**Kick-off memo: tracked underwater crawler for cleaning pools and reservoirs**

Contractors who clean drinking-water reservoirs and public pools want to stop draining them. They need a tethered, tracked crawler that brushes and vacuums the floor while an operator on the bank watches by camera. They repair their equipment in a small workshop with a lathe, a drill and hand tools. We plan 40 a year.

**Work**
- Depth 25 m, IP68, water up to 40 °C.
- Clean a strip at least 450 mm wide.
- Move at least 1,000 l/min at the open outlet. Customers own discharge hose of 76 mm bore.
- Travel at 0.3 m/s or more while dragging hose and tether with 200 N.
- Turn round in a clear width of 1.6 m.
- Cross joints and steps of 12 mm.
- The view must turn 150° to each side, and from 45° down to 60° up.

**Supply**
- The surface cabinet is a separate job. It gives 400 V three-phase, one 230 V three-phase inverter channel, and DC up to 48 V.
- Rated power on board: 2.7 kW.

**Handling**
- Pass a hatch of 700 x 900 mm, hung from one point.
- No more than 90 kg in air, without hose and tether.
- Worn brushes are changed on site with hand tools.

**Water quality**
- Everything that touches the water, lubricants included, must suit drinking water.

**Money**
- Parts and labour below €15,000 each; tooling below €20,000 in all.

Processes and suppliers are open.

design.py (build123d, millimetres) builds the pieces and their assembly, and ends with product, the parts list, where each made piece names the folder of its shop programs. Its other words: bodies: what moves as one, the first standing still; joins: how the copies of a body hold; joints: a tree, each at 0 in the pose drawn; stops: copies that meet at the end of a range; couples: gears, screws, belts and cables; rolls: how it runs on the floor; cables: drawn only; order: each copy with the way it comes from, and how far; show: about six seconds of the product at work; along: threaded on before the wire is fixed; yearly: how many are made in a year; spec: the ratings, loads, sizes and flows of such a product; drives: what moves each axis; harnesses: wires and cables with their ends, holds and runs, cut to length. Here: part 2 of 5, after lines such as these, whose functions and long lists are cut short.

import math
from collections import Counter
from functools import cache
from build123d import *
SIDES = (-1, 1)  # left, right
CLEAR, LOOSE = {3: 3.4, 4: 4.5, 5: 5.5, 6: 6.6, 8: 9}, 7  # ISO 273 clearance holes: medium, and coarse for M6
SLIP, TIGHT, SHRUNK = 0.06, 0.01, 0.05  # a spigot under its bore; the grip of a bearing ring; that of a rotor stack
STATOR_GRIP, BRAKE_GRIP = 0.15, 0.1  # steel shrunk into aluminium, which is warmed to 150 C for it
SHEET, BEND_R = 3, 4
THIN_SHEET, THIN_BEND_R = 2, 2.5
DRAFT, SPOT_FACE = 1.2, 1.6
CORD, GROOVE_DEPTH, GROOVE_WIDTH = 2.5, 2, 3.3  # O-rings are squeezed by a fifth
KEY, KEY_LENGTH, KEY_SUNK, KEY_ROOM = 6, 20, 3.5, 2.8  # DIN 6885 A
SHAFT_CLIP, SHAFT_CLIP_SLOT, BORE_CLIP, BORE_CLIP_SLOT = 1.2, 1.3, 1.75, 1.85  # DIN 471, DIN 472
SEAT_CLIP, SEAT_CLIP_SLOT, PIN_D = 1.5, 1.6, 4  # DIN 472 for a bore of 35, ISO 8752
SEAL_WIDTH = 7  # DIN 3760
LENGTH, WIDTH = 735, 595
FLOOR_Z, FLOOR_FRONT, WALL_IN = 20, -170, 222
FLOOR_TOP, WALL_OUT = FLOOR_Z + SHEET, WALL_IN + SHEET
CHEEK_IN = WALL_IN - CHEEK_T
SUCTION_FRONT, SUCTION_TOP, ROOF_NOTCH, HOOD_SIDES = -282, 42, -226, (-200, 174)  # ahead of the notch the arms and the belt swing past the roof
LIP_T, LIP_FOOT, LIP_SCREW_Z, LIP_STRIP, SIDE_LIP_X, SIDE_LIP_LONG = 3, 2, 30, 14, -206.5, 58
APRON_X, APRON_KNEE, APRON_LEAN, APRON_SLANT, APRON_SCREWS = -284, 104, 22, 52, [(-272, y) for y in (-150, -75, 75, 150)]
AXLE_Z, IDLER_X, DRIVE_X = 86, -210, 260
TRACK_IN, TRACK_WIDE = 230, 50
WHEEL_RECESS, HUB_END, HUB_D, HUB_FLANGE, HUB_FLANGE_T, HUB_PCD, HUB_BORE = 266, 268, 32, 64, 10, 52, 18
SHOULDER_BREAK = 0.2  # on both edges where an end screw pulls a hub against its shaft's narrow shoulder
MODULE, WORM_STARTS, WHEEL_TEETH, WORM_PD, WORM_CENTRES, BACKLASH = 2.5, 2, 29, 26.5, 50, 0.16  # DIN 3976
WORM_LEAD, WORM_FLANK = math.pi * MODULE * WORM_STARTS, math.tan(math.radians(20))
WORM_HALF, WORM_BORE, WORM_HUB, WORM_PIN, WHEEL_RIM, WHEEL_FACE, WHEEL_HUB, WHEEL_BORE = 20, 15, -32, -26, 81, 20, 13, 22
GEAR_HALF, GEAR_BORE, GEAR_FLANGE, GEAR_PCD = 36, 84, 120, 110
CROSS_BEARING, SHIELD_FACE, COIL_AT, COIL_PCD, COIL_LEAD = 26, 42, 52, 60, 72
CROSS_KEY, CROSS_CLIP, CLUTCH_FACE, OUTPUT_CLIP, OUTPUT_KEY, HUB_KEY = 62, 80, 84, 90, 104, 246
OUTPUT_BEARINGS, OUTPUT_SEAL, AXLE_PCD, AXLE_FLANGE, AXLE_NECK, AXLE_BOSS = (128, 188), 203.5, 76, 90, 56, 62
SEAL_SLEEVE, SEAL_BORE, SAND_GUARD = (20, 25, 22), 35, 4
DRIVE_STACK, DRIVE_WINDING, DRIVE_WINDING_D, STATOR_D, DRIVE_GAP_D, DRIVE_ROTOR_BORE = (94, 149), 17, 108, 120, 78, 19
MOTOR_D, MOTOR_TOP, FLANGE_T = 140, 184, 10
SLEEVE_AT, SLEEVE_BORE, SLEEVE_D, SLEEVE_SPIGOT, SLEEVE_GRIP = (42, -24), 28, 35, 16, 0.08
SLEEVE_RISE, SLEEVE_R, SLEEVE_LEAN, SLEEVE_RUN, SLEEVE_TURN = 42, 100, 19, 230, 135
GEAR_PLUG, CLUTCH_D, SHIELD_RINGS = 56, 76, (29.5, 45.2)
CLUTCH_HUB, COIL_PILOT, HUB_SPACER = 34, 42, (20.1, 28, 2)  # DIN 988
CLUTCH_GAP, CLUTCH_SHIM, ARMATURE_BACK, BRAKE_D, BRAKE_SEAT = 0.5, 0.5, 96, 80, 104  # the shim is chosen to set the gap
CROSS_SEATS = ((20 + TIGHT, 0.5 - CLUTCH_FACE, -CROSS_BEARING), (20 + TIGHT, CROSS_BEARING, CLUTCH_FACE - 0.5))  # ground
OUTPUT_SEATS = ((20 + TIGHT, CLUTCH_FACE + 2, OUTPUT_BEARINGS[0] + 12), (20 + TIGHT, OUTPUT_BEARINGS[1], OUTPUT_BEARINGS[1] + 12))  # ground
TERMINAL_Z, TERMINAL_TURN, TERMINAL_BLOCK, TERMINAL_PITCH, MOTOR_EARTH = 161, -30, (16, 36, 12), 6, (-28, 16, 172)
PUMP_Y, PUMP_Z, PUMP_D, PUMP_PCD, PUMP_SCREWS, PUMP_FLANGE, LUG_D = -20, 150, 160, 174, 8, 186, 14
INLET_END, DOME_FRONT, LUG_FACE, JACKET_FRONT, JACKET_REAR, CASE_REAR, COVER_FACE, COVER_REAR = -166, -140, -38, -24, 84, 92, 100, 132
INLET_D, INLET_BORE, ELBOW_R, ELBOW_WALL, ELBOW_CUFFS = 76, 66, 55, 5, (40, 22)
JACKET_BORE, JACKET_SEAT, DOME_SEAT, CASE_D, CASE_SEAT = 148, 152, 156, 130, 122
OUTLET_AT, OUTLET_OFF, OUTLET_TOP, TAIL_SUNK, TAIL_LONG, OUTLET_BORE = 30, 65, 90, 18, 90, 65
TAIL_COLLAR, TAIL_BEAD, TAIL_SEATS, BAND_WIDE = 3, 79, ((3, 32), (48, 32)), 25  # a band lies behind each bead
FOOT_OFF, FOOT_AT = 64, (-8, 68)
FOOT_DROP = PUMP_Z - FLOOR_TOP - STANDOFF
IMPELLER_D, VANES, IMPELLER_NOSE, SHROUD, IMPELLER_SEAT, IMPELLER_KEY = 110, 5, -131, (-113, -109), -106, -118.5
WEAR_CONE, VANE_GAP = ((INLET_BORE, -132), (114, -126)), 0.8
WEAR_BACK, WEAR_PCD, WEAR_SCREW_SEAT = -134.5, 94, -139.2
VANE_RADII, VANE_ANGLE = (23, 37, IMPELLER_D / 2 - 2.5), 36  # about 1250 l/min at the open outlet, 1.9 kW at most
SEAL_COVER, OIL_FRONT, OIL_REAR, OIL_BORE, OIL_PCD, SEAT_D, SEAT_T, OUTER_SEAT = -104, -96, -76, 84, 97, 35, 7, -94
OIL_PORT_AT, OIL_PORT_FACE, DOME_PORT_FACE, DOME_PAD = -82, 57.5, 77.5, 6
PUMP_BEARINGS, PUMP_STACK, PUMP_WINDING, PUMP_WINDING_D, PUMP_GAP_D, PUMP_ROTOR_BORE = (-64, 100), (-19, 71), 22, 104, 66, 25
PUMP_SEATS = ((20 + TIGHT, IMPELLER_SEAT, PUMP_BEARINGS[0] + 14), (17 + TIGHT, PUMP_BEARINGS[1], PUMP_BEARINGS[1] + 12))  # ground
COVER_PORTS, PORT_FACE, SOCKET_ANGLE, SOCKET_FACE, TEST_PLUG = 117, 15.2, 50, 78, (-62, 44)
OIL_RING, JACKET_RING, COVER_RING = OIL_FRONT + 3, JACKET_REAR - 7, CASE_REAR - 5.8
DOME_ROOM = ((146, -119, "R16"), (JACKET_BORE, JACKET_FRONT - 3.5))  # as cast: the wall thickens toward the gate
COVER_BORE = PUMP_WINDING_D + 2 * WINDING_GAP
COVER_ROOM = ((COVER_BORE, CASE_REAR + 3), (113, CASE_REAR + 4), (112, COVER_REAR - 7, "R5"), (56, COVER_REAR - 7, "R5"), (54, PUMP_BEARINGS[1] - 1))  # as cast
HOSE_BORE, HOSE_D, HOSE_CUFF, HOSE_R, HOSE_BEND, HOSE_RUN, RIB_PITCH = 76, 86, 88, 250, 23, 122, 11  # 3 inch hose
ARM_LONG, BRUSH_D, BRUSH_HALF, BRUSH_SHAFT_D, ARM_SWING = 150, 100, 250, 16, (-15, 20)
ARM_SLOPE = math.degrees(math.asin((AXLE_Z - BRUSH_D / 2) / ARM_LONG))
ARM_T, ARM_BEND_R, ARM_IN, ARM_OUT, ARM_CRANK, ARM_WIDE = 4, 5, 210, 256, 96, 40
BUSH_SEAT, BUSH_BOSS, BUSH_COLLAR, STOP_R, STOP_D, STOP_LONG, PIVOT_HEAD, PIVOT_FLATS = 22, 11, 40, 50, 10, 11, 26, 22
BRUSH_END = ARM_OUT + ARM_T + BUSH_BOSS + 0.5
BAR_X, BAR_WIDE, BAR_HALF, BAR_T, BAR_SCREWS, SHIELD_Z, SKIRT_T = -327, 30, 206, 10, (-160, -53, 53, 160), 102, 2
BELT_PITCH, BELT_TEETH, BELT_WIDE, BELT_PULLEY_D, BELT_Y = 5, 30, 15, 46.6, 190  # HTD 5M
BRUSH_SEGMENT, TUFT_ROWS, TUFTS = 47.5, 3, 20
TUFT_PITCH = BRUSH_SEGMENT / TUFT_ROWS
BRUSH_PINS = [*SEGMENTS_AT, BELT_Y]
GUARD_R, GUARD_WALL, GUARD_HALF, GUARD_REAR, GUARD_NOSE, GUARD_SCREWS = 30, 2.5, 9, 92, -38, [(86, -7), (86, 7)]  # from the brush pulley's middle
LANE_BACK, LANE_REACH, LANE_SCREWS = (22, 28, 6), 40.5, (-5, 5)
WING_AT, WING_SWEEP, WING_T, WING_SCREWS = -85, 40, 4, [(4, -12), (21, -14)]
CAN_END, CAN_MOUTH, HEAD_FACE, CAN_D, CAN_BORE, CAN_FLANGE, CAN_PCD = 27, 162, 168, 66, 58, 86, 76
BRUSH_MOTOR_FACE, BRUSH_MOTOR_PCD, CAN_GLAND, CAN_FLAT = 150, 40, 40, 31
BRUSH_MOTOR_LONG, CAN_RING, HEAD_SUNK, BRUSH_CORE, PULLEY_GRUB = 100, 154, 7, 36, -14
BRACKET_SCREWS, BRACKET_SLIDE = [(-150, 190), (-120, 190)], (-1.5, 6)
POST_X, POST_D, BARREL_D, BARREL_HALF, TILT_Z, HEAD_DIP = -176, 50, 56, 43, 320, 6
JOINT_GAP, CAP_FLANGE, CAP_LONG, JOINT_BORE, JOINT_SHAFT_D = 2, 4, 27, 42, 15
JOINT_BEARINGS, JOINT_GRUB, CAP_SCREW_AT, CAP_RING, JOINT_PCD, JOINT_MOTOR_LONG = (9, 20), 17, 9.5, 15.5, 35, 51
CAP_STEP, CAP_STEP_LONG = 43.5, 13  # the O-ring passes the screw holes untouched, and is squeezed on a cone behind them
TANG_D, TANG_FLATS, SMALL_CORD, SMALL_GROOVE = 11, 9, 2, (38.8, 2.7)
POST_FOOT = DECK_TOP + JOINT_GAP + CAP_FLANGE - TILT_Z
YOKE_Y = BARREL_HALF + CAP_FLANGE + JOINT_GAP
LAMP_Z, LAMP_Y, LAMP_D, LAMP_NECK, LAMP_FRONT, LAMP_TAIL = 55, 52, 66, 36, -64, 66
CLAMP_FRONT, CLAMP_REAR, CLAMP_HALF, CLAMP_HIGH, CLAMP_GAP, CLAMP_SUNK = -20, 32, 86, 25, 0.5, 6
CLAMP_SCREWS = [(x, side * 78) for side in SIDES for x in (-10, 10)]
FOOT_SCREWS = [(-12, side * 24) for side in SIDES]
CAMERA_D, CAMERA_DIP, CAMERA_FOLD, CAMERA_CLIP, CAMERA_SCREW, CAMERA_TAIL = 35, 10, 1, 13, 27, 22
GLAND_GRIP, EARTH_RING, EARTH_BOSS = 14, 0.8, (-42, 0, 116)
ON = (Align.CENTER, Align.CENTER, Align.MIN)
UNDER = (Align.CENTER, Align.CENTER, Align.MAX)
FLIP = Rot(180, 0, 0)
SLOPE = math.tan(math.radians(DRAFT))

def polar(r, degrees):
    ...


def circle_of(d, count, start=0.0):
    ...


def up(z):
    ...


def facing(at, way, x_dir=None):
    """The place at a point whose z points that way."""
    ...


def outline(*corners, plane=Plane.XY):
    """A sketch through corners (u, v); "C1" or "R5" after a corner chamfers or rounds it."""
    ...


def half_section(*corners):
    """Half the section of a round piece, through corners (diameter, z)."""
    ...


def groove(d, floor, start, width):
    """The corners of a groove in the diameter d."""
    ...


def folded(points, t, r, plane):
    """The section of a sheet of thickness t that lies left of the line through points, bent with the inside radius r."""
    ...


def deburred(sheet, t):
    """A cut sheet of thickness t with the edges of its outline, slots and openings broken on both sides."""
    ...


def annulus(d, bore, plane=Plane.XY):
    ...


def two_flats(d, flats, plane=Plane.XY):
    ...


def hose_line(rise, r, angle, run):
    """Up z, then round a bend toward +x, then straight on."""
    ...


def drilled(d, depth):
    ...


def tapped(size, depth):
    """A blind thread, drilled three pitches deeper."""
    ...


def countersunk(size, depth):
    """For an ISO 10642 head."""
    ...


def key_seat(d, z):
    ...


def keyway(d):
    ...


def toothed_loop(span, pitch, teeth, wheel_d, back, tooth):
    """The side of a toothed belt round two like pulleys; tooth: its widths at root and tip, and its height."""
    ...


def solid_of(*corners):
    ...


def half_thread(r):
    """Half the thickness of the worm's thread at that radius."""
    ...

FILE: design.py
def make_worm():
    tip, pitch = WORM_PD + 2 * MODULE, WORM_LEAD / WORM_STARTS
    flank = [(r, pitch / 2 - half_thread(r)) for r in (WORM_PD / 2 - 1.2 * MODULE, tip / 2 + 0.4)]
    with BuildPart() as turn:
        sweep(outline(*[(r, -w) for r, w in flank], *flank[::-1], plane=Plane.XZ), Edge.make_helix(WORM_LEAD, WORM_LEAD, WORM_PD / 2), is_frenet=True)
    with BuildPart() as part:
        add(solid_of((WORM_BORE, WORM_HUB), (20, WORM_HUB), (20, -WORM_HALF), (tip, -WORM_HALF, "C2"), (tip, WORM_HALF), (WORM_BORE, WORM_HALF, "C0.8")), rotation=(0, 0, 130))
        for k in range(-5, 3):
            with Locations(up((k + 0.5) * pitch)):
                add(turn.part, mode=Mode.SUBTRACT)
        with Locations(WORM_PIN_PLACE):
            Hole(PIN_D / 2)
    return part.part


def tooth_space(z):
    """The section at z of the room that a hob of the worm's form sweeps out of the wheel as the two roll together."""
    roll, root = MODULE * WHEEL_TEETH / 2, WORM_CENTRES - math.sqrt((WORM_PD / 2 + 1.25 * MODULE) ** 2 - z**2)

    def flank_point(r, side):
        angles = []
        for k in range(-100, 101):
            turn = math.acos(root / r) * k / 100
            depth = WORM_CENTRES - r * math.cos(turn)
            along = side * (half_thread(math.hypot(depth, z)) + BACKLASH / 2) + WORM_LEAD * math.atan2(z, depth) / (2 * math.pi)
            angles.append(math.degrees(turn - (r * math.sin(turn) - along) / roll))
        return polar(r, max(angles) if side > 0 else min(angles))

    left, right = [[flank_point(root + (WHEEL_RIM / 2 + 0.5 - root) * share, side) for share in (0.02, 0.08, 0.2, 0.4, 0.6, 0.8, 1)] for side in SIDES]
    with BuildSketch(Plane.XY.offset(z)) as sketch:
        with BuildLine():
            Spline(*left)
            Line(left[-1], right[-1])
            Spline(*right[::-1])
            Line(right[0], left[0])
        make_face()
    return sketch.sketch


def make_worm_wheel():
    """Throated, so that it wraps the worm and its teeth bear along lines."""
    half, d = WHEEL_FACE / 2, 38
    with BuildPart() as space:
        loft([tooth_space((half + 0.5) * k / 3) for k in range(-3, 4)])
    with BuildPart() as part:
        revolve(half_section((WHEEL_BORE, -WHEEL_HUB, "C0.5"), (d, -WHEEL_HUB, "C0.5"), (d, -half), (WHEEL_RIM, -half), (WHEEL_RIM, half), (d, half), (d, WHEEL_HUB, "C0.5"), (WHEEL_BORE, WHEEL_HUB, "C0.5")), Axis.Z)
        Torus(WORM_CENTRES, WORM_PD / 2 - MODULE, mode=Mode.SUBTRACT)
        with PolarLocations(0, WHEEL_TEETH, 180):
            add(space.part, mode=Mode.SUBTRACT)
        extrude(keyway(WHEEL_BORE), WHEEL_HUB, both=True, mode=Mode.SUBTRACT)
    return part.part


def cross_blank(stock=0.0):
    d, end = CROSS_SEATS[1][0] + 2 * stock, CROSS_SEATS[1][2]
    return solid_of((0, -end), (d, -end, "C0.8"), *groove(d, 19, -CROSS_CLIP - SHAFT_CLIP_SLOT, SHAFT_CLIP_SLOT), (d, -CROSS_BEARING), (WHEEL_BORE, -CROSS_BEARING),
                    *groove(WHEEL_BORE, WHEEL_BORE - 1, -WHEEL_HUB - SHAFT_CLIP_SLOT, SHAFT_CLIP_SLOT), (WHEEL_BORE, WHEEL_HUB), (26, WHEEL_HUB), (26, CROSS_BEARING), (d, CROSS_BEARING),
                    *groove(d, 19, CROSS_CLIP, SHAFT_CLIP_SLOT), (d, end, "C0.8"), (0, end))


def make_cross_shaft():
    with BuildPart() as part:
        add(cross_blank())
        for d, z in CROSS_KEYS:
            extrude(key_seat(d, z), KEY, mode=Mode.SUBTRACT)
    return part.part


def make_bearing_shield():
    """It parts the greased gear room from a dry clutch room, and carries the clutch's coil."""
    d, floor, seat = GEAR_BORE - SLIP, GEAR_BORE - 2 * GROOVE_DEPTH, CROSS_BEARING + 12.15
    with BuildPart() as part:
        revolve(half_section((42, CROSS_BEARING, "C0.5"), (d, CROSS_BEARING, "C1"), *groove(d, floor, SHIELD_RINGS[0], GROOVE_WIDTH), (d, GEAR_HALF), (GEAR_FLANGE, GEAR_HALF, "C0.5"),
                             (GEAR_FLANGE, SHIELD_FACE, "C0.5"), (d, SHIELD_FACE), *groove(d, floor, SHIELD_RINGS[1], GROOVE_WIDTH), (d, COIL_AT, "C1"),
                             (COIL_PILOT, COIL_AT, "C0.5"), (COIL_PILOT, COIL_AT - 2.5), (36, COIL_AT - 2.5), (36, seat), (42, seat)), Axis.Z)
        with Locations(circle_of(GEAR_PCD, 4, 45)):
            Hole(CLEAR[5] / 2)
        with Locations(circle_of(COIL_PCD, 3)):
            Hole(CLEAR[5] / 2)
    return part.part


def axle_housing_body(stock=0.0):
    """The casting's outside, from the gear housing to the chassis wall, parted at x = 0."""
    back, neck = SHIELD_FACE + FLANGE_T + SPOT_FACE, WALL_IN - 14
    with BuildPart() as part:
        revolve(half_section((0, SHIELD_FACE - stock), (GEAR_FLANGE, SHIELD_FACE - stock), (GEAR_FLANGE, back), (94, back + 1.4, "R3"), (94, 103, "R10"), (AXLE_NECK, 126, "R10"),
                             (AXLE_NECK, neck - 1.5, "R4"), (AXLE_FLANGE, neck), (AXLE_FLANGE, WALL_IN + stock), (0, WALL_IN + stock)).rotate(Axis.Z, 90), Axis.Z)
        with Locations(CLUTCH_GLAND * up(stock / 2)):
            Cone(12.5, 12, AXLE_BOSS - 43 + stock / 2, align=UNDER)
        fillet(part.edges(Select.NEW), 1)
    return part.part


def make_axle_housing():
    inner, outer = OUTPUT_BEARINGS
    with BuildPart() as part:
        add(axle_housing_body())
        with Locations(CLUTCH_GLAND):
            drilled(16, 9)  # gland, M16 x 1.5
            drilled(14.5, AXLE_BOSS - 38)
        revolve(half_section((0, SHIELD_FACE), (GEAR_BORE + 2, SHIELD_FACE), (GEAR_BORE, SHIELD_FACE + 2), (GEAR_BORE, ARMATURE_BACK - 3), (BRAKE_D - BRAKE_GRIP, ARMATURE_BACK),
                             (BRAKE_D - BRAKE_GRIP, BRAKE_SEAT), (BRAKE_D - 4, BRAKE_SEAT), (42, 123), *groove(42, 44.5, inner - BORE_CLIP_SLOT, BORE_CLIP_SLOT),
                             (42, outer + 12), (32, outer + 12), (32, OUTPUT_SEAL), (SEAL_BORE, OUTPUT_SEAL), (SEAL_BORE, WALL_IN - 0.5), (SEAL_BORE + 1, WALL_IN), (0, WALL_IN)), Axis.Z, mode=Mode.SUBTRACT)
        with Locations(up(SHIELD_FACE + FLANGE_T)), Locations(circle_of(GEAR_PCD, 4, 45)):
            drilled(CLEAR[5], FLANGE_T)
            Cylinder(13 / 2, 8, align=ON, mode=Mode.SUBTRACT)
        with Locations(up(WALL_IN)), Locations(circle_of(AXLE_PCD, 4, 45)):
            drilled(6, 16)
    return part.part


def make_sand_guard():
    """It runs close round the seal sleeve and keeps grit from the lips; the room behind it is packed with grease."""
    bore, d = SEAL_SLEEVE[1] + 0.3, SEAL_BORE + 0.08
    return solid_of((bore, 0), (d, 0, "C0.5"), (d, SAND_GUARD), (bore, SAND_GUARD))


def make_seal_sleeve():
    """The hard track of both lips; it is bonded on after the bearing is pressed home."""
    bore, d, long = SEAL_SLEEVE
    return solid_of((bore, 0), (d, 0), (d, long - 2), (d - 1.5, long), (bore, long))


def output_blank(stock=0.0):
    (inner, outer), d, start, end = OUTPUT_BEARINGS, OUTPUT_SEATS[0][0] + 2 * stock, OUTPUT_SEATS[0][1], HUB_END - 0.5
    return solid_of((0, start), (d, start, "C0.8"), *groove(d, 19, OUTPUT_CLIP - SHAFT_CLIP_SLOT, SHAFT_CLIP_SLOT), (d, inner + 12), (25, inner + 12, "C0.5"), (25, outer, "C0.5"), (d, outer),
                    (d, outer + 11), (20 - SLIP, outer + 12), (20 - SLIP, TRACK_IN, f"C{SHOULDER_BREAK}"), (HUB_BORE, TRACK_IN), (HUB_BORE, end, "C0.8"), (0, end))


def make_output_shaft(stock=0.0):
    with BuildPart() as part:
        add(output_blank(stock))
        for d, z in OUTPUT_KEYS:
            extrude(key_seat(d, z), KEY, mode=Mode.SUBTRACT)
        with Locations(up(HUB_END - 0.5)):
            tapped(8, 15)
    return part.part


def make_clutch_coil():
    with BuildPart() as part:
        revolve(half_section((CLUTCH_HUB + 1, COIL_AT - 2), (COIL_PILOT - SLIP, COIL_AT - 2), (COIL_PILOT - SLIP, COIL_AT), (CLUTCH_D, COIL_AT, "C1"), (CLUTCH_D, 76), (CLUTCH_HUB + 1, 76)), Axis.Z)
        with Locations(up(COIL_AT) * FLIP), Locations(circle_of(COIL_PCD, 3)):
            drilled(5, 11)
    return part.part


def make_clutch_rotor():
    start = CROSS_BEARING + 12 + HUB_SPACER[2]
    with BuildPart() as part:
        revolve(half_section((20, start), (CLUTCH_HUB, start), (CLUTCH_HUB, 76.5), (CLUTCH_D, 76.5), (CLUTCH_D, CLUTCH_FACE), (34, CLUTCH_FACE), (34, CROSS_CLIP), (20, CROSS_CLIP)), Axis.Z)
        extrude(keyway(20), CLUTCH_FACE, mode=Mode.SUBTRACT)
    return part.part


def make_clutch_armature():
    face, end = CLUTCH_FACE + CLUTCH_GAP, OUTPUT_BEARINGS[0] - CLUTCH_SHIM - HUB_SPACER[2]
    with BuildPart() as part:
        revolve(half_section((20, OUTPUT_CLIP), (34, OUTPUT_CLIP), (34, face), (CLUTCH_D, face), (CLUTCH_D, ARMATURE_BACK, "C2"), (38, ARMATURE_BACK), (38, 117), (CLUTCH_HUB, 117), (CLUTCH_HUB, end), (20, end)), Axis.Z)
        extrude(keyway(20), end, mode=Mode.SUBTRACT)
    return part.part


def make_clutch_brake_ring():
    """With its coil off, the armature springs back into this ring: that track stands, and the other swings the robot round it."""
    return solid_of((48, ARMATURE_BACK + 0.1), (BRAKE_D, ARMATURE_BACK + 0.1), (BRAKE_D, BRAKE_SEAT, "C1"), (48, BRAKE_SEAT))


def stator(stack, winding, out, gap_d):
    """A wound stack with its two end windings."""
    a, b = stack
    return solid_of((gap_d, a), (gap_d + 5, a), (gap_d + 5, a - winding, "R5"), (out, a - winding, "R5"), (out, a), (STATOR_D, a), (STATOR_D, b), (out, b), (out, b + winding, "R5"),
                    (gap_d + 5, b + winding, "R5"), (gap_d + 5, b), (gap_d, b))


def make_drive_stator():
    """A plate in its upper winding shields the rotor and carries the terminal block."""
    with BuildPart() as part:
        add(stator(DRIVE_STACK, DRIVE_WINDING, DRIVE_WINDING_D, DRIVE_GAP_D))
        with Locations(TERMINALS):
            Cylinder(DRIVE_GAP_D / 2 + 6, 2, align=UNDER)
            Box(*TERMINAL_BLOCK, align=ON)
    return part.part


def cage_rotor(stack, gap_d, bore):
    """A squirrel-cage stack with its two end rings."""
    (a, b), d = stack, gap_d - 0.8
    return solid_of((bore, a), (d - 22, a), (d - 20, a - 8), (d - 3, a - 8), (d - 2, a), (d, a), (d, b), (d - 2, b), (d - 3, b + 8), (d - 20, b + 8), (d - 22, b), (bore, b))


# ---------------------------------------------------------------- pump
def lugged(d, z, lug, less=0.0):
    """A circle with a lug at each of the pump's screws, drawn in all round by less."""
    with BuildSketch(Plane.XY.offset(z)) as sketch:
        with Locations(Rot(0, 0, 180 / PUMP_SCREWS)):
            Circle(d / 2 - less)
        with PolarLocations(PUMP_PCD / 2 - 8, PUMP_SCREWS, 180 / PUMP_SCREWS):
            SlotCenterToCenter(16, lug - 2 * less)
        fillet(sketch.vertices().filter_by(lambda v: abs(math.hypot(v.X, v.Y) - d / 2 + less) < 0.01), 3 + less)
    return sketch.sketch


def pump_dome_body(stock=0.0):
    rim, band = JACKET_FRONT + stock, JACKET_FRONT - 8
    with BuildPart() as part:
        nose = PUMP_D - 2 * SLOPE * (band - DOME_FRONT)
        revolve(half_section((0, INLET_END), (INLET_D, INLET_END, "R2"), (INLET_D + 1.1, DOME_FRONT, "R3"), (nose, DOME_FRONT, "R32"), (PUMP_D, band), (PUMP_D + 6, band, "R2"),
                             (PUMP_D + 6.5, rim), (0, rim)), Axis.Z)
        loft([lugged(PUMP_D - 4, z, LUG_D + 1, SLOPE * (rim - z)) for z in (rim, LUG_FACE - SPOT_FACE)], ruled=True)
    return part.part


def dome_pad():
    """Inside the wall, under the plug through which the oil plug is reached."""
    return DOME_PORT * solid_of((0, -DOME_PAD), (27, -DOME_PAD), (33, -2), (0, -2))


def make_pump_dome():
    tip_d, tip = WEAR_CONE[1]
    with BuildPart() as part:
        add(pump_dome_body())
        revolve(half_section((0, INLET_END), (INLET_BORE, INLET_END), (INLET_BORE, WEAR_BACK), (tip_d, WEAR_BACK, "C3.5"), (tip_d, tip), *DOME_ROOM, (DOME_SEAT, JACKET_FRONT - 3.5),
                             (DOME_SEAT, JACKET_FRONT - 0.5), (DOME_SEAT + 1, JACKET_FRONT), (0, JACKET_FRONT)), Axis.Z, mode=Mode.SUBTRACT)
        extrude(annulus(PUMP_FLANGE + 6, PUMP_D + 1, Plane.XY.offset(LUG_FACE)), -5, mode=Mode.SUBTRACT)
        with Locations(up(JACKET_FRONT)), Locations(PUMP_HOLES):
            drilled(CLEAR[6], JACKET_FRONT - LUG_FACE)
        with Locations(WEAR_SCREWS):
            Cylinder(5.25, 2, align=ON, mode=Mode.SUBTRACT)
            drilled(CLEAR[5], WEAR_BACK - WEAR_SCREW_SEAT)
        add(dome_pad())
        with Locations(DOME_PORT):
            Cylinder(13, 3, align=ON, mode=Mode.SUBTRACT)
            drilled(20, DOME_PAD)  # M20 x 1.5
    return part.part


def make_wear_plate():
    """The hardened cone that the vanes run against. It is shimmed up to them as it wears, and then changed."""
    with BuildPart() as part:
        revolve(half_section((INLET_BORE, WEAR_BACK), (WEAR_CONE[1][0] - 0.2, WEAR_BACK, "C4"), (WEAR_CONE[1][0] - 0.2, WEAR_CONE[1][1]), WEAR_CONE[0]), Axis.Z)
        with Locations(WEAR_SCREWS):
            Hole(5 / 2)
    return part.part


def pump_jacket_body(stock=0.0):
    """The casting's outside, parted square to the axis through the outlet. Its lugs run through as ribs, so that the pattern draws."""
    half, top = JACKET_REAR - OUTLET_AT, OUTLET_TOP + 2 * stock
    with BuildPart() as part:
        loft([lugged(PUMP_D + 4, OUTLET_AT + z, LUG_D + 3, SLOPE * abs(z)) for z in (-half - 2 * stock, 0, half + stock)], ruled=True)
        with BuildSketch(Plane.XY.offset(OUTLET_AT)), Locations([(side * FOOT_OFF, 12 - FOOT_DROP) for side in SIDES]):
            RectangleRounded(24, 30, 4)
            with Locations((0, 10)):
                Rectangle(24, 30)
        extrude(amount=half - 4, both=True, taper=DRAFT)
        with Locations(OUTLET):
            add(solid_of((0, -40), (80, -40, "R39"), (80, OUTLET_TOP - TAIL_SUNK - 12), (HOSE_D, OUTLET_TOP - TAIL_SUNK - 4), (HOSE_D, top), (0, top)))
    return part.part


def outlet_room(past=1.0):
    return OUTLET * solid_of((0, -OUTLET_BORE / 2), (OUTLET_BORE, -OUTLET_BORE / 2, "R32"), (OUTLET_BORE, OUTLET_TOP + past), (0, OUTLET_TOP + past))


def tail_screws(d):
    return [Rot(0, 0, a) * facing((d / 2, 0, -TAIL_SUNK / 2), (1, 0, 0)) for a in (-90, 0, 90)]


def make_hose_tail():
    """It seats on its collar, and three screws hold it in the jacket; the hose is stretched over its two beads."""
    d, seats = HOSE_BORE - SLIP, [corner for seat in TAIL_SEATS for corner in groove(TAIL_BEAD, HOSE_BORE, *seat)]
    with BuildPart() as part:
        revolve(half_section((OUTLET_BORE, 0.5 - TAIL_SUNK), (d, 0.5 - TAIL_SUNK, "C1"), (d, 0), (HOSE_D - 2, 0), (HOSE_D - 2, TAIL_COLLAR), *seats[1:], (TAIL_BEAD, TAIL_LONG - 8),
                             (HOSE_BORE - 2, TAIL_LONG), (OUTLET_BORE, TAIL_LONG, "C2")).rotate(Axis.Z, 180), Axis.Z)
        with Locations(tail_screws(HOSE_BORE)):
            drilled(5, 7)
    return part.part


def make_pump_jacket():
    lip = JACKET_FRONT - 3
    with BuildPart() as part:
        add(pump_jacket_body())
        revolve(half_section((0, lip), (DOME_SEAT - 0.1, lip, "C0.5"), (DOME_SEAT - 0.1, JACKET_FRONT), (0, JACKET_FRONT)), Axis.Z)
        revolve(half_section((0, lip), (JACKET_BORE, lip), (JACKET_BORE, JACKET_REAR - 12), (JACKET_SEAT, JACKET_REAR - 12), (JACKET_SEAT, JACKET_REAR - 1), (JACKET_SEAT + 2, JACKET_REAR), (0, JACKET_REAR)),
                Axis.Z, mode=Mode.SUBTRACT)
        add(outlet_room(), mode=Mode.SUBTRACT)
        with Locations(OUTLET * up(OUTLET_TOP)):
            drilled(HOSE_BORE, TAIL_SUNK)
            with Locations(tail_screws(HOSE_D + 0.1)):
                countersunk(5, 7)
        with Locations(up(JACKET_REAR), up(JACKET_FRONT) * FLIP), Locations(PUMP_HOLES):
            tapped(6, 13)
        with Locations([facing((side * FOOT_OFF, -FOOT_DROP, OUTLET_AT), (0, -1, 0), (1, 0, 0)) for side in SIDES]):
            Box(26, 120, 25, align=ON, mode=Mode.SUBTRACT)  # soles of the feet
        with Locations([facing((side * FOOT_OFF, -FOOT_DROP, z), (0, -1, 0)) for side in SIDES for z in FOOT_AT]):
            tapped(6, 14)
    return part.part


def make_pump_case():
    """The dry motor room and, ahead of it, the oil chamber, which is filled, checked and drained by its plug; the water passes outside."""
    seat, spigot = PUMP_BEARINGS[0], JACKET_SEAT - 0.1
    with BuildPart() as part:
        revolve(half_section((OIL_BORE, OIL_FRONT, "C1"), (112, OIL_FRONT), (CASE_D, OIL_REAR + 4, "R20"), (CASE_D, JACKET_REAR - 10, "R3"), (spigot, JACKET_REAR - 10, "C1"),
                             *groove(spigot, JACKET_SEAT - 2 * GROOVE_DEPTH, JACKET_RING, GROOVE_WIDTH), (spigot, JACKET_REAR), (PUMP_FLANGE, JACKET_REAR, "C1"), (PUMP_FLANGE, CASE_REAR, "C0.5"),
                             (CASE_SEAT, CASE_REAR, "C1"), (CASE_SEAT, PUMP_STACK[1] + 4), (STATOR_D - STATOR_GRIP, PUMP_STACK[1] + 1), (STATOR_D - STATOR_GRIP, PUMP_STACK[0]), (STATOR_D - 4, PUMP_STACK[0]),
                             (STATOR_D - 4, seat + 19, "R3"), (47, seat + 19, "C0.5"), *groove(47, 49.5, seat + 14 + BORE_CLIP_SLOT, -BORE_CLIP_SLOT), (47, seat), (38, seat), (38, seat - 3),
                             (30, seat - 3), (30, OIL_REAR + SEAT_T), (SEAT_D, OIL_REAR + SEAT_T), (SEAT_D, OIL_REAR, "C1"), (OIL_BORE, OIL_REAR, "R3")), Axis.Z)
        with Locations(up(OIL_FRONT) * FLIP), Locations(circle_of(OIL_PCD, 4, 45)):
            tapped(5, 10)
        with Locations(up(CASE_REAR)), Locations(PUMP_HOLES):
            drilled(CLEAR[6], CASE_REAR - JACKET_REAR)
        with Locations(OIL_PORT):
            Cylinder(8, 8, align=ON, mode=Mode.SUBTRACT)
            drilled(10, 10)  # M10 x 1
            drilled(9, OIL_PORT_FACE - OIL_BORE / 2 + 2)
    return part.part


def make_seal_cover():
    """The water presses the outer seat against its shoulder; in air a circlip holds it against the seal's spring."""
    d = OIL_BORE - SLIP
    with BuildPart() as part:
        revolve(half_section((SEAT_D, SEAL_COVER, "C0.3"), (112, SEAL_COVER, "C0.5"), (112, OIL_FRONT), (d, OIL_FRONT), *groove(d, OIL_BORE - 2 * GROOVE_DEPTH, OIL_RING, GROOVE_WIDTH), (d, OIL_FRONT + 9, "C1"),
                             (70, OIL_FRONT + 9), (70, OUTER_SEAT + 1.5, "R2"), (31, OUTER_SEAT + 1.5), (31, OUTER_SEAT), (SEAT_D, OUTER_SEAT),
                             *groove(SEAT_D, BORE_CLIPS[SEAT_D][0], OUTER_SEAT - SEAT_T, -SEAT_CLIP_SLOT)), Axis.Z)
        with Locations(up(SEAL_COVER) * FLIP), Locations(circle_of(OIL_PCD, 4, 45)):
            countersunk(5, OIL_FRONT - SEAL_COVER)
    return part.part


def pump_cover_body(stock=0.0):
    with BuildPart() as part:
        revolve(half_section((0, CASE_REAR - stock), (PUMP_FLANGE + 0.4, CASE_REAR - stock), (PUMP_FLANGE - 0.2, COVER_FACE + SPOT_FACE), (134, COVER_FACE + SPOT_FACE, "R3"), (132, COVER_REAR, "R8"), (0, COVER_REAR)), Axis.Z)
        with BuildSketch(Plane.XY.offset(COVER_FACE)):
            with Locations(Rot(0, 0, SOCKET_ANGLE) * Pos(SOCKET_FACE - 12.5, 0)):
                RectangleRounded(30, 38, 3)
            with Locations((TEST_PLUG[0] + 19.5, TEST_PLUG[1])):
                RectangleRounded(44, 32, 3)
        extrude(amount=COVER_REAR - COVER_FACE, taper=DRAFT)
    return part.part


def earth_boss(at=EARTH_BOSS, ceiling=COVER_ROOM[2][1]):
    high = ceiling - at[2]
    return Pos(at) * solid_of((0, 0), (11, 0), (12, high, "R2"), (17, high), (17, high + 1), (0, high + 1))


def make_pump_cover():
    d, seat, nose = CASE_SEAT - SLIP, PUMP_BEARINGS[1], CASE_REAR - 8
    with BuildPart() as part:
        add(pump_cover_body())
        revolve(half_section((0, nose), (d, nose, "C0.8"), *groove(d, CASE_SEAT - 2 * GROOVE_DEPTH, COVER_RING, GROOVE_WIDTH), (d, CASE_REAR), (0, CASE_REAR)), Axis.Z)
        revolve(half_section((0, nose), (COVER_BORE, nose), *COVER_ROOM, (41, seat - 1), (40, seat - 0.5), (40, seat + 13), (30, seat + 13), (30, seat + 22), (0, seat + 22)), Axis.Z, mode=Mode.SUBTRACT)
        add(earth_boss())
        with Locations(Pos(EARTH_BOSS) * FLIP):
            tapped(4, 7)
        with Locations(up(COVER_FACE + SPOT_FACE)), Locations(PUMP_HOLES):
            drilled(CLEAR[6], 12)
            drilled(14, SPOT_FACE)
        for port, thread, deep in ((PUMP_SOCKET, 20, 27), (PUMP_PLUG, 16, 40)):
            with BuildSketch(Plane(port)):
                RectangleRounded(2 * thread + 20, 2 * PORT_FACE, 10)
            extrude(amount=5, mode=Mode.SUBTRACT)
            with Locations(port):
                drilled(thread, 14)  # 1.5 pitch
                drilled(thread - 1.5, deep)
    return part.part


def make_pump_shaft(stock=0.0):
    """Of a magnetic stainless steel, as the flux of the two-pole rotor crosses it."""
    (front, rear), nose, (d, tail) = PUMP_BEARINGS, IMPELLER_NOSE + 0.5, [seat + 2 * stock for seat, *_ in PUMP_SEATS]
    with BuildPart() as part:
        revolve(half_section((0, nose), (HUB_BORE, nose, "C0.8"), (HUB_BORE, IMPELLER_SEAT), (d, IMPELLER_SEAT, f"C{SHOULDER_BREAK}"), *groove(d, 19, front - SHAFT_CLIP_SLOT, SHAFT_CLIP_SLOT), (d, front + 14),
                             (PUMP_ROTOR_BORE + SHRUNK, front + 14, "C0.5"), (PUMP_ROTOR_BORE + SHRUNK, PUMP_STACK[1]), (29, PUMP_STACK[1]), (29, rear - 20, "C1"), (23, rear - 20, "R1"), (23, rear, "C0.5"), (tail, rear),
                             (tail, rear + 12, "C0.8"), (0, rear + 12)), Axis.Z)
        extrude(key_seat(HUB_BORE, IMPELLER_KEY), KEY, mode=Mode.SUBTRACT)
        with Locations(up(nose) * FLIP):
            tapped(8, 15)
    return part.part


def impeller_body(stock=0.0):
    (eye_d, eye), (tip_d, tip) = WEAR_CONE
    with BuildPart() as part:
        with BuildSketch(Plane.XY.offset(SHROUD[0] + 1)), PolarLocations(0, VANES):
            SlotArc(Edge.make_three_point_arc(*[polar(r, -math.degrees(math.log(r / VANE_RADII[0]) / math.tan(math.radians(VANE_ANGLE)))) for r in VANE_RADII]), 4)
        extrude(amount=eye - SHROUD[0] - 1)
        revolve(half_section((0, eye + VANE_GAP), (eye_d, eye + VANE_GAP), (tip_d, tip + VANE_GAP), (tip_d, eye - 1), (0, eye - 1)), Axis.Z, mode=Mode.SUBTRACT)
        revolve(half_section((0, IMPELLER_NOSE), (32, IMPELLER_NOSE), (32, SHROUD[0], "R4"), (IMPELLER_D, SHROUD[0]), (IMPELLER_D, SHROUD[1]), (34, SHROUD[1], "R1"),
                             (34, IMPELLER_SEAT + stock), (0, IMPELLER_SEAT + stock)), Axis.Z)
    return part.part


def make_impeller():
    with BuildPart() as part:
        add(impeller_body())
        revolve(half_section((0, IMPELLER_NOSE), (HUB_BORE, IMPELLER_NOSE), (HUB_BORE, IMPELLER_SEAT - SHOULDER_BREAK), (HUB_BORE + 2 * SHOULDER_BREAK, IMPELLER_SEAT), (0, IMPELLER_SEAT)), Axis.Z, mode=Mode.SUBTRACT)
        extrude(keyway(HUB_BORE), IMPELLER_NOSE, mode=Mode.SUBTRACT)
    return part.part


def make_seal_head():
    """The turning part of the double mechanical seal: two carbon faces with one spring between them."""
    a, b = OUTER_SEAT, OIL_REAR
    return solid_of((22, a), (29, a), (29, a + 2), (34, a + 2), (34, a + 5), (30, a + 5), (30, b - 5), (34, b - 5), (34, b - 2), (29, b - 2), (29, b), (22, b), (22, b - 3), (19.92, b - 3), (19.92, a + 3), (22, a + 3))


def hose(d, bore, *line):
    with BuildPart() as part:
        sweep(annulus(d, bore), hose_line(*line))
    return part.part


def make_cable_hose():
    """As fitted: its mouth is stretched over the motor housing's spigot."""
    with BuildPart() as part:
        add(hose(SLEEVE_D, SLEEVE_BORE, SLEEVE_RISE, SLEEVE_R, SLEEVE_LEAN, SLEEVE_RUN))
        tip = (SLEEVE_BORE - SLEEVE_GRIP) / 2
        Cone(tip + SLOPE * SLEEVE_SPIGOT, tip, SLEEVE_SPIGOT, align=ON, mode=Mode.SUBTRACT)
    return part.part


def make_discharge_hose():
    """As fitted: the tail's beads have sunk into its bore, and its ribs are pressed flat under the two bands."""
    wall_d, line = HOSE_BORE + 4, hose_line(HOSE_CUFF, HOSE_R, HOSE_BEND, HOSE_RUN)
    rib = solid_of((wall_d - 2, -3), (HOSE_D, -3, "C1.8"), (HOSE_D, 3, "C1.8"), (wall_d - 2, 3))
    seat = ring(wall_d, HOSE_D, BAND_WIDE)
    ribs_at = [s / line.length for s in range(0, round(line.length) - 3, RIB_PITCH) if all(abs(s - z - BAND_WIDE / 2) > BAND_WIDE / 2 + 4 for z in BANDS_AT)]
    with BuildPart() as part:
        sweep(annulus(wall_d, HOSE_BORE), line)
        extrude(annulus(HOSE_D - 4, wall_d - 1), HOSE_CUFF - 6)
        with Locations([up(z) for z in BANDS_AT]):
            add(seat)
        with Locations([facing(line @ s, line % s, (0, 1, 0)) for s in ribs_at]):
            add(rib)
        with Locations(up(-TAIL_COLLAR)):
            add(make_hose_tail(), mode=Mode.SUBTRACT)
    return part.part


# ---------------------------------------------------------------- brush
def on_arm(x, z, *edge):
    """A point of the side view, seen from the arm's pivot along the arm."""
    p = Vector(x - IDLER_X, z - AXLE_Z).rotate(Axis.Z, -ARM_SLOPE)
    return (p.X, p.Y, *edge)

@cache
def make_left_brush_arm():
    """Cranked round the front of the track; its horn carries the shield."""
    h, step, nose = ARM_WIDE / 2, ARM_OUT - ARM_IN, -ARM_LONG - ARM_WIDE / 2
    with BuildPart() as part:
        extrude(folded([(nose, step), (-ARM_CRANK, step), (-ARM_CRANK, 0), (0, 0)], ARM_T, ARM_BEND_R, Plane.XZ), h, both=True)
        fillet(part.edges().filter_by(Axis.Z).group_by(Axis.X)[0], h - 0.5)
        horn = (on_arm(-262, SHIELD_Z, "R20"), on_arm(BAR_X + 3, SHIELD_Z), on_arm(BAR_X + 3, SHIELD_Z - 8, "R2"), on_arm(BAR_X + 12, SHIELD_Z - 13, "R3"))
        extrude(outline((-80, -h), (-68, -28, "R8"), (-36, -28, "R20"), (h, -h, "R18"), (h, h, "R18"), *horn, (-80, h + 5, "R2"), (-80, h)), ARM_T)
        with BuildSketch():
            SlotArc(Edge.make_three_point_arc(polar(-STOP_R, ARM_SWING[0]), (-STOP_R, 0), polar(-STOP_R, ARM_SWING[1])), STOP_D + 0.5)  # it follows the floor
        extrude(amount=ARM_T, mode=Mode.SUBTRACT)
        with Locations((0, 0), (-ARM_LONG, 0)):
            Hole(BUSH_SEAT / 2)
        with Locations((nose, 0, step)):
            Box(ARM_WIDE, BRUSH_SHAFT_D + 0.5, 3 * ARM_T, mode=Mode.SUBTRACT)  # with its bushes drawn off, the brush comes out whole
    return part.part


def make_right_brush_arm():
    with BuildPart() as part:
        add(make_left_brush_arm())
        mirror(about=Plane.XZ, mode=Mode.REPLACE)
        with Locations((-ARM_LONG, 0)), Locations(GUARD_SCREWS):
            Hole(5 / 2)
    return part.part


def arm_bush(*flange):
    bore = BRUSH_SHAFT_D + 0.3
    return solid_of((bore, 0, "C0.5"), (BUSH_SEAT + 0.08, 0, "C0.5"), (BUSH_SEAT + 0.08, ARM_T), *flange, (bore, flange[-1][1]))


def make_arm_bush():
    return arm_bush((32, ARM_T), (32, CHEEK_IN - ARM_IN - 0.8))


def make_brush_bush():
    """Two screwdrivers behind its collar lever it out of the fork."""
    return arm_bush((30, ARM_T), (30, ARM_T + 2), (BUSH_COLLAR, ARM_T + 2), (BUSH_COLLAR, ARM_T + 7, "C1"), (32, ARM_T + 7), (32, ARM_T + BUSH_BOSS, "C1"))


def wing(t, hole, *corners):
    with BuildPart() as part:
        extrude(outline(*corners), t / 2, both=True)
        with Locations(WING_SCREWS):
            Hole(hole / 2)
    return part.part


def make_wing_plate():
    """Welded under the arm's crank."""
    return wing(WING_T, 5, (-5, 0), (-5, -25, "R3"), (30, -21, "R3"), (30, -9, "R3"), (18, 0))


def make_wing_blade():
    """It leads what the brush's end throws back inward, past the track and into the hood."""
    return wing(LIP_T, CLEAR[5], (-5, -1, "R2"), (-5, -46, "R2"), (54, -36.5, "R2"), (54, -26, "R2"), (36, -16), (14, -1))


def guard_plan(inset=0.0, z=0.0):
    r, rear = GUARD_R - inset, GUARD_REAR + inset
    with BuildSketch(Plane.XY.offset(z)) as sketch:
        Circle(r)
        Rectangle(rear, 2 * r, align=(Align.MIN, Align.CENTER))
    return sketch.sketch


def make_belt_guard():
    """It keeps the brush's grit from belt and pulley, and is open only behind the apron."""
    back = GUARD_HALF + GUARD_WALL
    with BuildPart() as part:
        extrude(guard_plan(z=back), -back - GUARD_HALF)
        extrude(outline((GUARD_NOSE, -8, "R2"), (0, -8), (0, 20), (GUARD_NOSE, 20, "R2"), plane=Plane.XY.offset(back)), -back - GUARD_HALF)
        extrude(guard_plan(GUARD_WALL), GUARD_HALF, both=True, mode=Mode.SUBTRACT)
        with BuildSketch(Plane.XY.offset(-GUARD_HALF)), Locations((GUARD_REAR, 0)):
            RectangleRounded(14, 28, 3, align=(Align.MAX, Align.CENTER))
        extrude(amount=GUARD_HALF + ARM_IN - BELT_Y)
        Hole(BRUSH_SHAFT_D / 2 + 0.5)
        with Locations(GUARD_SCREWS):
            Hole(CLEAR[5] / 2)
        with Locations(LANE), Locations([(x, 0) for x in LANE_SCREWS]):
            drilled(3.2, 12)  # for thread-forming screws
    return part.part


def make_guard_lid():
    with BuildPart() as part:
        extrude(guard_plan(), THIN_SHEET)
        fillet(part.edges().filter_by(Axis.Z).group_by(Axis.X)[-1], 2)
        Hole(BRUSH_SHAFT_D / 2 + 0.5)
        with Locations(GUARD_SCREWS):
            Hole(CLEAR[5] / 2)
    return part.part


def make_lane_brush():
    """A fixed brush on the guard's nose sweeps the lane that the belt leaves in the roller."""
    wide, high, t = LANE_BACK
    with BuildPart() as part:
        with Locations((0, high / 2 - 8)):
            Box(wide, high, t, align=ON)
        with Locations(facing((0, LANE_REACH, t / 2), (0, 1, 0), (1, 0, 0))), GridLocations(wide / 4, 0, 4, 1):
            Cone(1.8, 2.7, LANE_REACH - high + 9, align=UNDER)
        with Locations([(x, 0) for x in LANE_SCREWS]):
            Hole(CLEAR[4] / 2)
    return part.part


def make_arm_pivot():
    """A sleeve nut on the idler axle's stud; the two clamp wall and cheek."""
    head = ARM_IN - CHEEK_IN - 1
    with BuildPart() as part:
        revolve(half_section((10, head - 4), (PIVOT_HEAD, head - 4, "C0.5"), (PIVOT_HEAD, head), (BRUSH_SHAFT_D, head), (BRUSH_SHAFT_D, 0, "C0.5"), (10.5, 0), (10.5, -2), (10, -2)), Axis.Z)
        with Locations(up(head)), GridLocations(PIVOT_FLATS + 10, 0, 2, 1):
            Box(10, PIVOT_HEAD, 4, align=UNDER, mode=Mode.SUBTRACT)
    return part.part


def make_stop_pin():
    with BuildPart() as part:
        revolve(half_section((0, -STOP_LONG), (STOP_D, -STOP_LONG, "C1"), (STOP_D, 0, "C0.3"), (0, 0)), Axis.Z)
        Hole(5 / 2)
    return part.part


def make_brush_shield():
    front, fold, (left, right) = BAR_X - BAR_WIDE / 2, BAR_X + BAR_WIDE / 2 + 4, HOOD_SIDES
    with BuildPart() as part:
        drop = polar(32, -72)
        extrude(folded([(front, SHIELD_Z), (fold, SHIELD_Z), (fold + drop[0], SHIELD_Z + drop[1])], SHEET, BEND_R, Plane.XZ.offset(-(left + right) / 2)), (right - left) / 2, both=True)
        with Locations((BAR_X - 1, 0, SHIELD_Z)):
            Box(BAR_WIDE - 2, 2 * (ARM_IN + ARM_T), SHEET, align=ON)
        with Locations([(BAR_X, y) for y in BAR_SCREWS]):
            Hole(CLEAR[5] / 2)
    return part.part


def bar(t, wide=BAR_WIDE, hole=CLEAR[5]):
    """One layer of the stack that is screwed on the shield."""
    with BuildPart() as part:
        with BuildSketch(), Locations((0, (BAR_WIDE - wide) / 2)):
            RectangleRounded(2 * BAR_HALF, wide, 2)
        extrude(amount=t)
        with Locations([(x, 0) for x in BAR_SCREWS]):
            Hole(hole / 2)
    return part.part


def make_skirt():
    return bar(SKIRT_T, wide=APRON_X - 2 - BAR_X + BAR_WIDE / 2)


def make_wiper_bar():
    return bar(BAR_T, hole=8)


def make_clamp_strip():
    return deburred(bar(SHEET), SHEET)


def make_brush_shaft():
    with BuildPart() as part:
        revolve(half_section((0, -BRUSH_END), (BRUSH_SHAFT_D, -BRUSH_END, "C1"), (BRUSH_SHAFT_D, BRUSH_END, "C1"), (0, BRUSH_END)), Axis.Z)
        with Locations(up(BRUSH_END), up(-BRUSH_END) * FLIP):
            tapped(8, 16)
        with Locations([facing((0, 0, z), (1, 0, 0)) for z in BRUSH_PINS]):
            Hole(PIN_D / 2)
    return part.part


def make_brush_segment():
    """Nylon tufts on a plastic core, set on helices that run on from segment to segment."""
    with BuildPart() as tuft:
        with BuildSketch(Plane.YZ.offset(BRUSH_CORE / 2 - 1)):
            RegularPolygon(2.4, 6, rotation=30)
        with BuildSketch(Plane.YZ.offset(BRUSH_D / 2 - 0.5)):
            RegularPolygon(7.8, 6, rotation=30)
        loft(ruled=True)
    with BuildPart() as part:
        extrude(annulus(BRUSH_CORE, BRUSH_SHAFT_D + 0.1, Plane.XY.offset(-TUFT_PITCH)), BRUSH_SEGMENT)
        with Locations(Rot(0, 90, 0)):
            Hole(PIN_D / 2)
        with Locations([up((k - 0.5) * TUFT_PITCH) * Rot(0, 0, 360 / TUFTS * (k + 1) / TUFT_ROWS) for k in range(TUFT_ROWS)]), PolarLocations(0, TUFTS):
            add(tuft.part)
    return part.part


def toothed_rim(bore):
    with BuildPart() as part:
        with BuildSketch():
            add(annulus(BELT_PULLEY_D, bore))
            with PolarLocations(BELT_PULLEY_D / 2, BELT_TEETH, 90):
                RectangleRounded(4.4, 3.3, 1.2, mode=Mode.SUBTRACT)
        extrude(amount=BELT_WIDE / 2 + 1, both=True)
    return part.part


def make_brush_pulley():
    """Pinned to the shaft; it has no flanges, so that the belt slides off sideways."""
    with BuildPart() as part:
        add(toothed_rim(BRUSH_SHAFT_D))
        with Locations(Rot(0, 90, 0)):
            Hole(PIN_D / 2)
    return part.part


def make_motor_pulley(bore=12):
    half = BELT_WIDE / 2 + 1
    with BuildPart() as part:
        add(toothed_rim(bore))
        for side in SIDES:
            extrude(annulus(52, bore, Plane.XY.offset(side * half)), side * 1.5)
        extrude(annulus(34, bore, Plane.XY.offset(PULLEY_GRUB)), 4, both=True)
        with Locations(facing((17, 0, PULLEY_GRUB), (1, 0, 0))):
            drilled(5, 17)
    return part.part


def make_brush_belt():
    with BuildPart() as part:
        extrude(toothed_loop(ARM_LONG, BELT_PITCH, BELT_TEETH, BELT_PULLEY_D, 1.7, (3.1, 1.6, 2)), BELT_WIDE / 2, both=True)
    return part.part


def make_brush_motor_can():
    step = BRUSH_MOTOR_FACE - BRUSH_MOTOR_LONG - 2
    with BuildPart() as part:
        revolve(half_section((0, CAN_END), (CAN_D, CAN_END, "R3"), (CAN_D, CAN_MOUTH - 9, "R1"), (CAN_FLANGE, CAN_MOUTH - 9, "C0.5"), (CAN_FLANGE, CAN_MOUTH, "C0.5"), (CAN_BORE, CAN_MOUTH, "C1"),
                             (CAN_BORE, step), (44, step), (44, CAN_END + 4), (0, CAN_END + 4)), Axis.Z)
        with Locations(up(CAN_MOUTH)), Locations(circle_of(CAN_PCD, 4, 45)):
            drilled(5, 9)
        with Locations(BRUSH_GLAND):
            Cylinder(9, 4, align=ON, mode=Mode.SUBTRACT)
            drilled(12, 12)  # gland, M12 x 1.5
    return part.part


def make_brush_motor_head():
    d, face, seals = CAN_BORE - SLIP, BRUSH_MOTOR_FACE, HEAD_FACE - 2 * SEAL_WIDTH
    with BuildPart() as part:
        revolve(half_section((28, face, "C0.3"), (d, face, "C1"), *groove(d, CAN_BORE - 2 * GROOVE_DEPTH, CAN_RING, GROOVE_WIDTH), (d, CAN_MOUTH), (CAN_FLANGE, CAN_MOUTH, "C0.5"),
                             (CAN_FLANGE, HEAD_FACE, "C0.5"), (22, HEAD_FACE, "C0.5"), (22, seals), (16, seals), (16, face + 2), (28, face + 2)), Axis.Z)
        with Locations(up(HEAD_FACE)), Locations(circle_of(CAN_PCD, 4, 45) + circle_of(BRUSH_MOTOR_PCD, 4, 45)):
            drilled(CLEAR[5], HEAD_FACE - face)
        with Locations(up(HEAD_FACE)), Locations(circle_of(BRUSH_MOTOR_PCD, 4, 45)):
            drilled(11, HEAD_SUNK)
    return part.part


def make_brush_motor_bracket():
    rear, r = BRACKET_SCREWS[1][0] + 16, CAN_FLANGE / 2 - 3
    with BuildPart() as part:
        extrude(folded([(HEAD_FACE, AXLE_Z + r), (HEAD_FACE, FLOOR_TOP), (BRACKET_SCREWS[0][1] + 10, FLOOR_TOP)], SHEET, BEND_R, Plane.YZ), LENGTH / 2, both=True)
        side = outline((FLOOR_FRONT + 10, 0), (rear, 0), (rear, 60, "R10"), (IDLER_X + r, AXLE_Z + r, "R15"), (IDLER_X - r, AXLE_Z + r, "R20"), (IDLER_X - r, AXLE_Z - r, "R20"),
                       (FLOOR_FRONT + 10, AXLE_Z - r, "R4"), plane=Plane.XZ)
        extrude(side, WIDTH / 2, both=True, mode=Mode.INTERSECT)
        with Locations(BRUSH_DRIVE * up(HEAD_FACE + SHEET)):
            drilled(54, SHEET)
            with Locations(circle_of(CAN_PCD, 4, 45)):
                drilled(CLEAR[5], SHEET)
        with BuildSketch(Plane.XY.offset(FLOOR_TOP)), Locations(BRACKET_SCREWS), Locations((sum(BRACKET_SLIDE) / 2, 0)):
            SlotCenterToCenter(BRACKET_SLIDE[1] - BRACKET_SLIDE[0], CLEAR[5])  # to tighten the belt, or to slacken it until it lifts over the motor pulley's flange
        extrude(amount=SHEET, mode=Mode.SUBTRACT)
    return part.part


def make_brush_motor():
    end = -BRUSH_MOTOR_LONG
    with BuildPart() as part:
        revolve(half_section((0, end - 16), (24, end - 16, "C1"), (24, end), (50, end, "C2"), (50, -48), (52, -48), (52, 0, "C0.5"), (28 - SLIP, 0), (28 - SLIP, 1.8), (12.1, 1.8), (12.1, -12), (0, -12)), Axis.Z)
        with Locations(circle_of(BRUSH_MOTOR_PCD, 4, 45)):
            drilled(5, 10)
    return part.part


def d_shaft(d, flat, start, end, cut):
    """A gear motor's shaft, with a flat toward +x over its last stretch."""
    with BuildPart() as part:
        revolve(half_section((0, start), (d, start), (d, end, "C0.5"), (0, end)), Axis.Z)
        with Locations((d - flat, 0, end)):
            Box(d, d, cut, align=UNDER, mode=Mode.SUBTRACT)
    return part.part


# ---------------------------------------------------------------- camera head
def head_housing_body(stock=0.0):
    with BuildPart() as part:
        Cylinder(BARREL_D / 2, 2 * (BARREL_HALF + stock), rotation=(90, 0, 90))
        Cylinder(POST_D / 2, stock - POST_FOOT, align=UNDER, rotation=(0, 0, 90))
        fillet(part.edges(Select.NEW), 3)
        with Locations(HEAD_SOCKET * up(stock)):
            Cone(10.5, 10, 18 + stock, align=UNDER)
    return part.part


def make_head_housing():
    with BuildPart() as part:
        add(head_housing_body())
        for cap, d, deep in ((PAN_CAP, POST_D, -POST_FOOT - 12), (TILT_CAP, BARREL_D, BARREL_HALF), (BLIND_CAP, BARREL_D, BARREL_HALF)):
            with Locations(cap):
                add(solid_of((0, CAP_FLANGE), (CAP_STEP + 1, CAP_FLANGE), (CAP_STEP, CAP_FLANGE + 0.5), (CAP_STEP, CAP_STEP_LONG), (JOINT_BORE, CAP_STEP_LONG + 1.3),
                             (JOINT_BORE, CAP_FLANGE + deep), (0, CAP_FLANGE + deep)), mode=Mode.SUBTRACT)
                with Locations(cap_screws(d)):
                    countersunk(3, 8)
        with Locations(HEAD_SOCKET):
            drilled(12, 18)  # socket, M12 x 1.5
    return part.part


def cap_screws(d):
    return [Rot(0, 0, a) * facing((d / 2, 0, CAP_SCREW_AT), (1, 0, 0)) for a in (0, 120, 240)]


def cap_skin(long):
    d, wide, step = JOINT_BORE - SLIP, CAP_STEP - SLIP, CAP_STEP_LONG - 0.5
    return (POST_D, 0, "C1"), (POST_D, CAP_FLANGE), (wide, CAP_FLANGE), (wide, step, "C0.3"), (d, step), *groove(d, SMALL_GROOVE[0], CAP_RING, SMALL_GROOVE[1]), (d, long, "C0.8")


JOINT_MOTOR_SCREWS = circle_of(JOINT_PCD, 3, 30)


def make_joint_cap():
    """Pan and tilt share it: it holds the seal, both bearings and the gear motor."""
    with BuildPart() as part:
        revolve(half_section((26, 0, "C0.5"), *cap_skin(CAP_LONG), (24 - TIGHT, CAP_LONG, "C0.5"), (24 - TIGHT, JOINT_BEARINGS[0]), (21, JOINT_BEARINGS[0]), (21, SEAL_WIDTH), (26, SEAL_WIDTH)), Axis.Z)
        with Locations(cap_screws(CAP_STEP)):
            tapped(3, 6)
        with Locations(up(CAP_LONG)), Locations(JOINT_MOTOR_SCREWS):
            tapped(3, 6)
    return part.part


def make_blind_cap():
    with BuildPart() as part:
        revolve(half_section((0, -8), (10 - SLIP, -8, "C0.8"), (10 - SLIP, -0.7), (18, -0.7), (18, 0), *cap_skin(21), (30, 21), (30, 14), (0, 14)), Axis.Z)
        with Locations(cap_screws(CAP_STEP)):
            tapped(3, 5)
    return part.part


def make_joint_shaft():
    (first, second), d, end = JOINT_BEARINGS, JOINT_SHAFT_D + TIGHT, -JOINT_GAP - SHEET + 0.3
    with BuildPart() as part:
        revolve(half_section((0, -JOINT_GAP), (d, -JOINT_GAP, "C0.5"), (d, first + 5), (17.5, first + 5), (17.5, second), (d, second), (d, second + 5, "C0.5"), (6, second + 5), (6, first + 4), (0, first + 4)), Axis.Z)
        extrude(two_flats(TANG_D, TANG_FLATS, Plane.XY.offset(end)), SHEET)
        with Locations(up(end) * FLIP):
            tapped(5, 10)
        with Locations(facing((9, 0, JOINT_GRUB), (1, 0, 0))):
            drilled(4, 9)
    return part.part


def make_thrust_ring():
    """It lies on the deck just clear of the post's foot, and takes a knock off the pan bearings."""
    with BuildPart() as part:
        extrude(annulus(POST_D, JOINT_SHAFT_D + 0.5), JOINT_GAP - 0.15)
    return part.part


def make_joint_motor():
    """Strain-wave gear, spur stage, motor and encoder, with a pin header on its side."""
    face, end = CAP_LONG, CAP_LONG + JOINT_MOTOR_LONG
    with BuildPart() as part:
        revolve(half_section((6.1, face), (21, face), (21, face - 1.9), (24 - SLIP, face - 1.9), (24 - SLIP, face), (41, face), (41, face + 3), (32, face + 3), (32, face + 22, "C1"), (26, face + 22),
                             (26, end, "C1"), (0, end), (0, face + 6), (6.1, face + 6)), Axis.Z)
        with Locations(up(face + 3)), Locations(JOINT_MOTOR_SCREWS):
            drilled(CLEAR[3], 3)
            Cylinder(3, 20, align=ON, mode=Mode.SUBTRACT)
        with Locations(JOINT_HEADER):
            Box(9, 5, 5, align=UNDER)
            Box(7.7, 3.3, 2.9, align=UNDER, mode=Mode.SUBTRACT)  # PicoBlade, 5 pins
    return part.part


def yoke(eye):
    top = LAMP_Z - CLAMP_HIGH
    with BuildPart() as part:
        extrude(folded([(CLAMP_HALF, top), (YOKE_Y, top), (YOKE_Y, -17)], SHEET, BEND_R, Plane.YZ), 17, both=True)
        fillet(part.edges().filter_by(Axis.Y).group_by(Axis.Z)[0], 16)
        fillet(part.edges().filter_by(Axis.Z).group_by(Axis.Y)[-1], 3)
        extrude(eye, CLAMP_HALF, both=True, mode=Mode.SUBTRACT)
        with Locations(CLAMP_SCREWS[2:]):
            Hole(CLEAR[5] / 2)
    return part.part


def make_drive_yoke():
    return yoke(two_flats(TANG_D + 0.2, TANG_FLATS + 0.1, Plane.XZ))


def make_idle_yoke():
    return yoke(annulus(12, 0, Plane.XZ))


def clamp_half(way):
    """The block above (1) or below (-1) the lamps' axes, notched to pass the post's plug."""
    with BuildPart() as part:
        plan = outline((CLAMP_FRONT, -CLAMP_HALF, "R3"), (CLAMP_REAR, -CLAMP_HALF, "R3"), (CLAMP_REAR, -17, "R3"), (14, -17, "R7"), (14, 17, "R7"), (CLAMP_REAR, 17, "R3"),
                       (CLAMP_REAR, CLAMP_HALF, "R3"), (CLAMP_FRONT, CLAMP_HALF, "R3"), plane=Plane.XY.offset(way * CLAMP_GAP))
        extrude(plan, way * (CLAMP_HIGH - CLAMP_GAP))
        with Locations([facing((0, side * LAMP_Y, 0), (1, 0, 0)) for side in SIDES]):
            Hole(LAMP_NECK / 2)
        with Locations(CLAMP_SCREWS):
            Hole(CLEAR[5] / 2)
    return part.part


def make_lower_lamp_clamp():
    with BuildPart() as part:
        add(clamp_half(-1))
        with Locations(FOOT_SCREWS):
            Hole(5 / 2)
    return part.part


def make_upper_lamp_clamp():
    with BuildPart() as part:
        add(clamp_half(1))
        with Locations(FOOT_SCREWS):
            Hole(CLEAR[5] / 2)
        with Locations(up(CLAMP_HIGH)), Locations(CLAMP_SCREWS):
            drilled(10, CLAMP_SUNK)
        with Locations((CAMERA_FOLD + CAMERA_CLIP + 1, -CAMERA_SCREW, CLAMP_HIGH)):
            drilled(12, CLAMP_SUNK)  # room for the band's nut
    return part.part
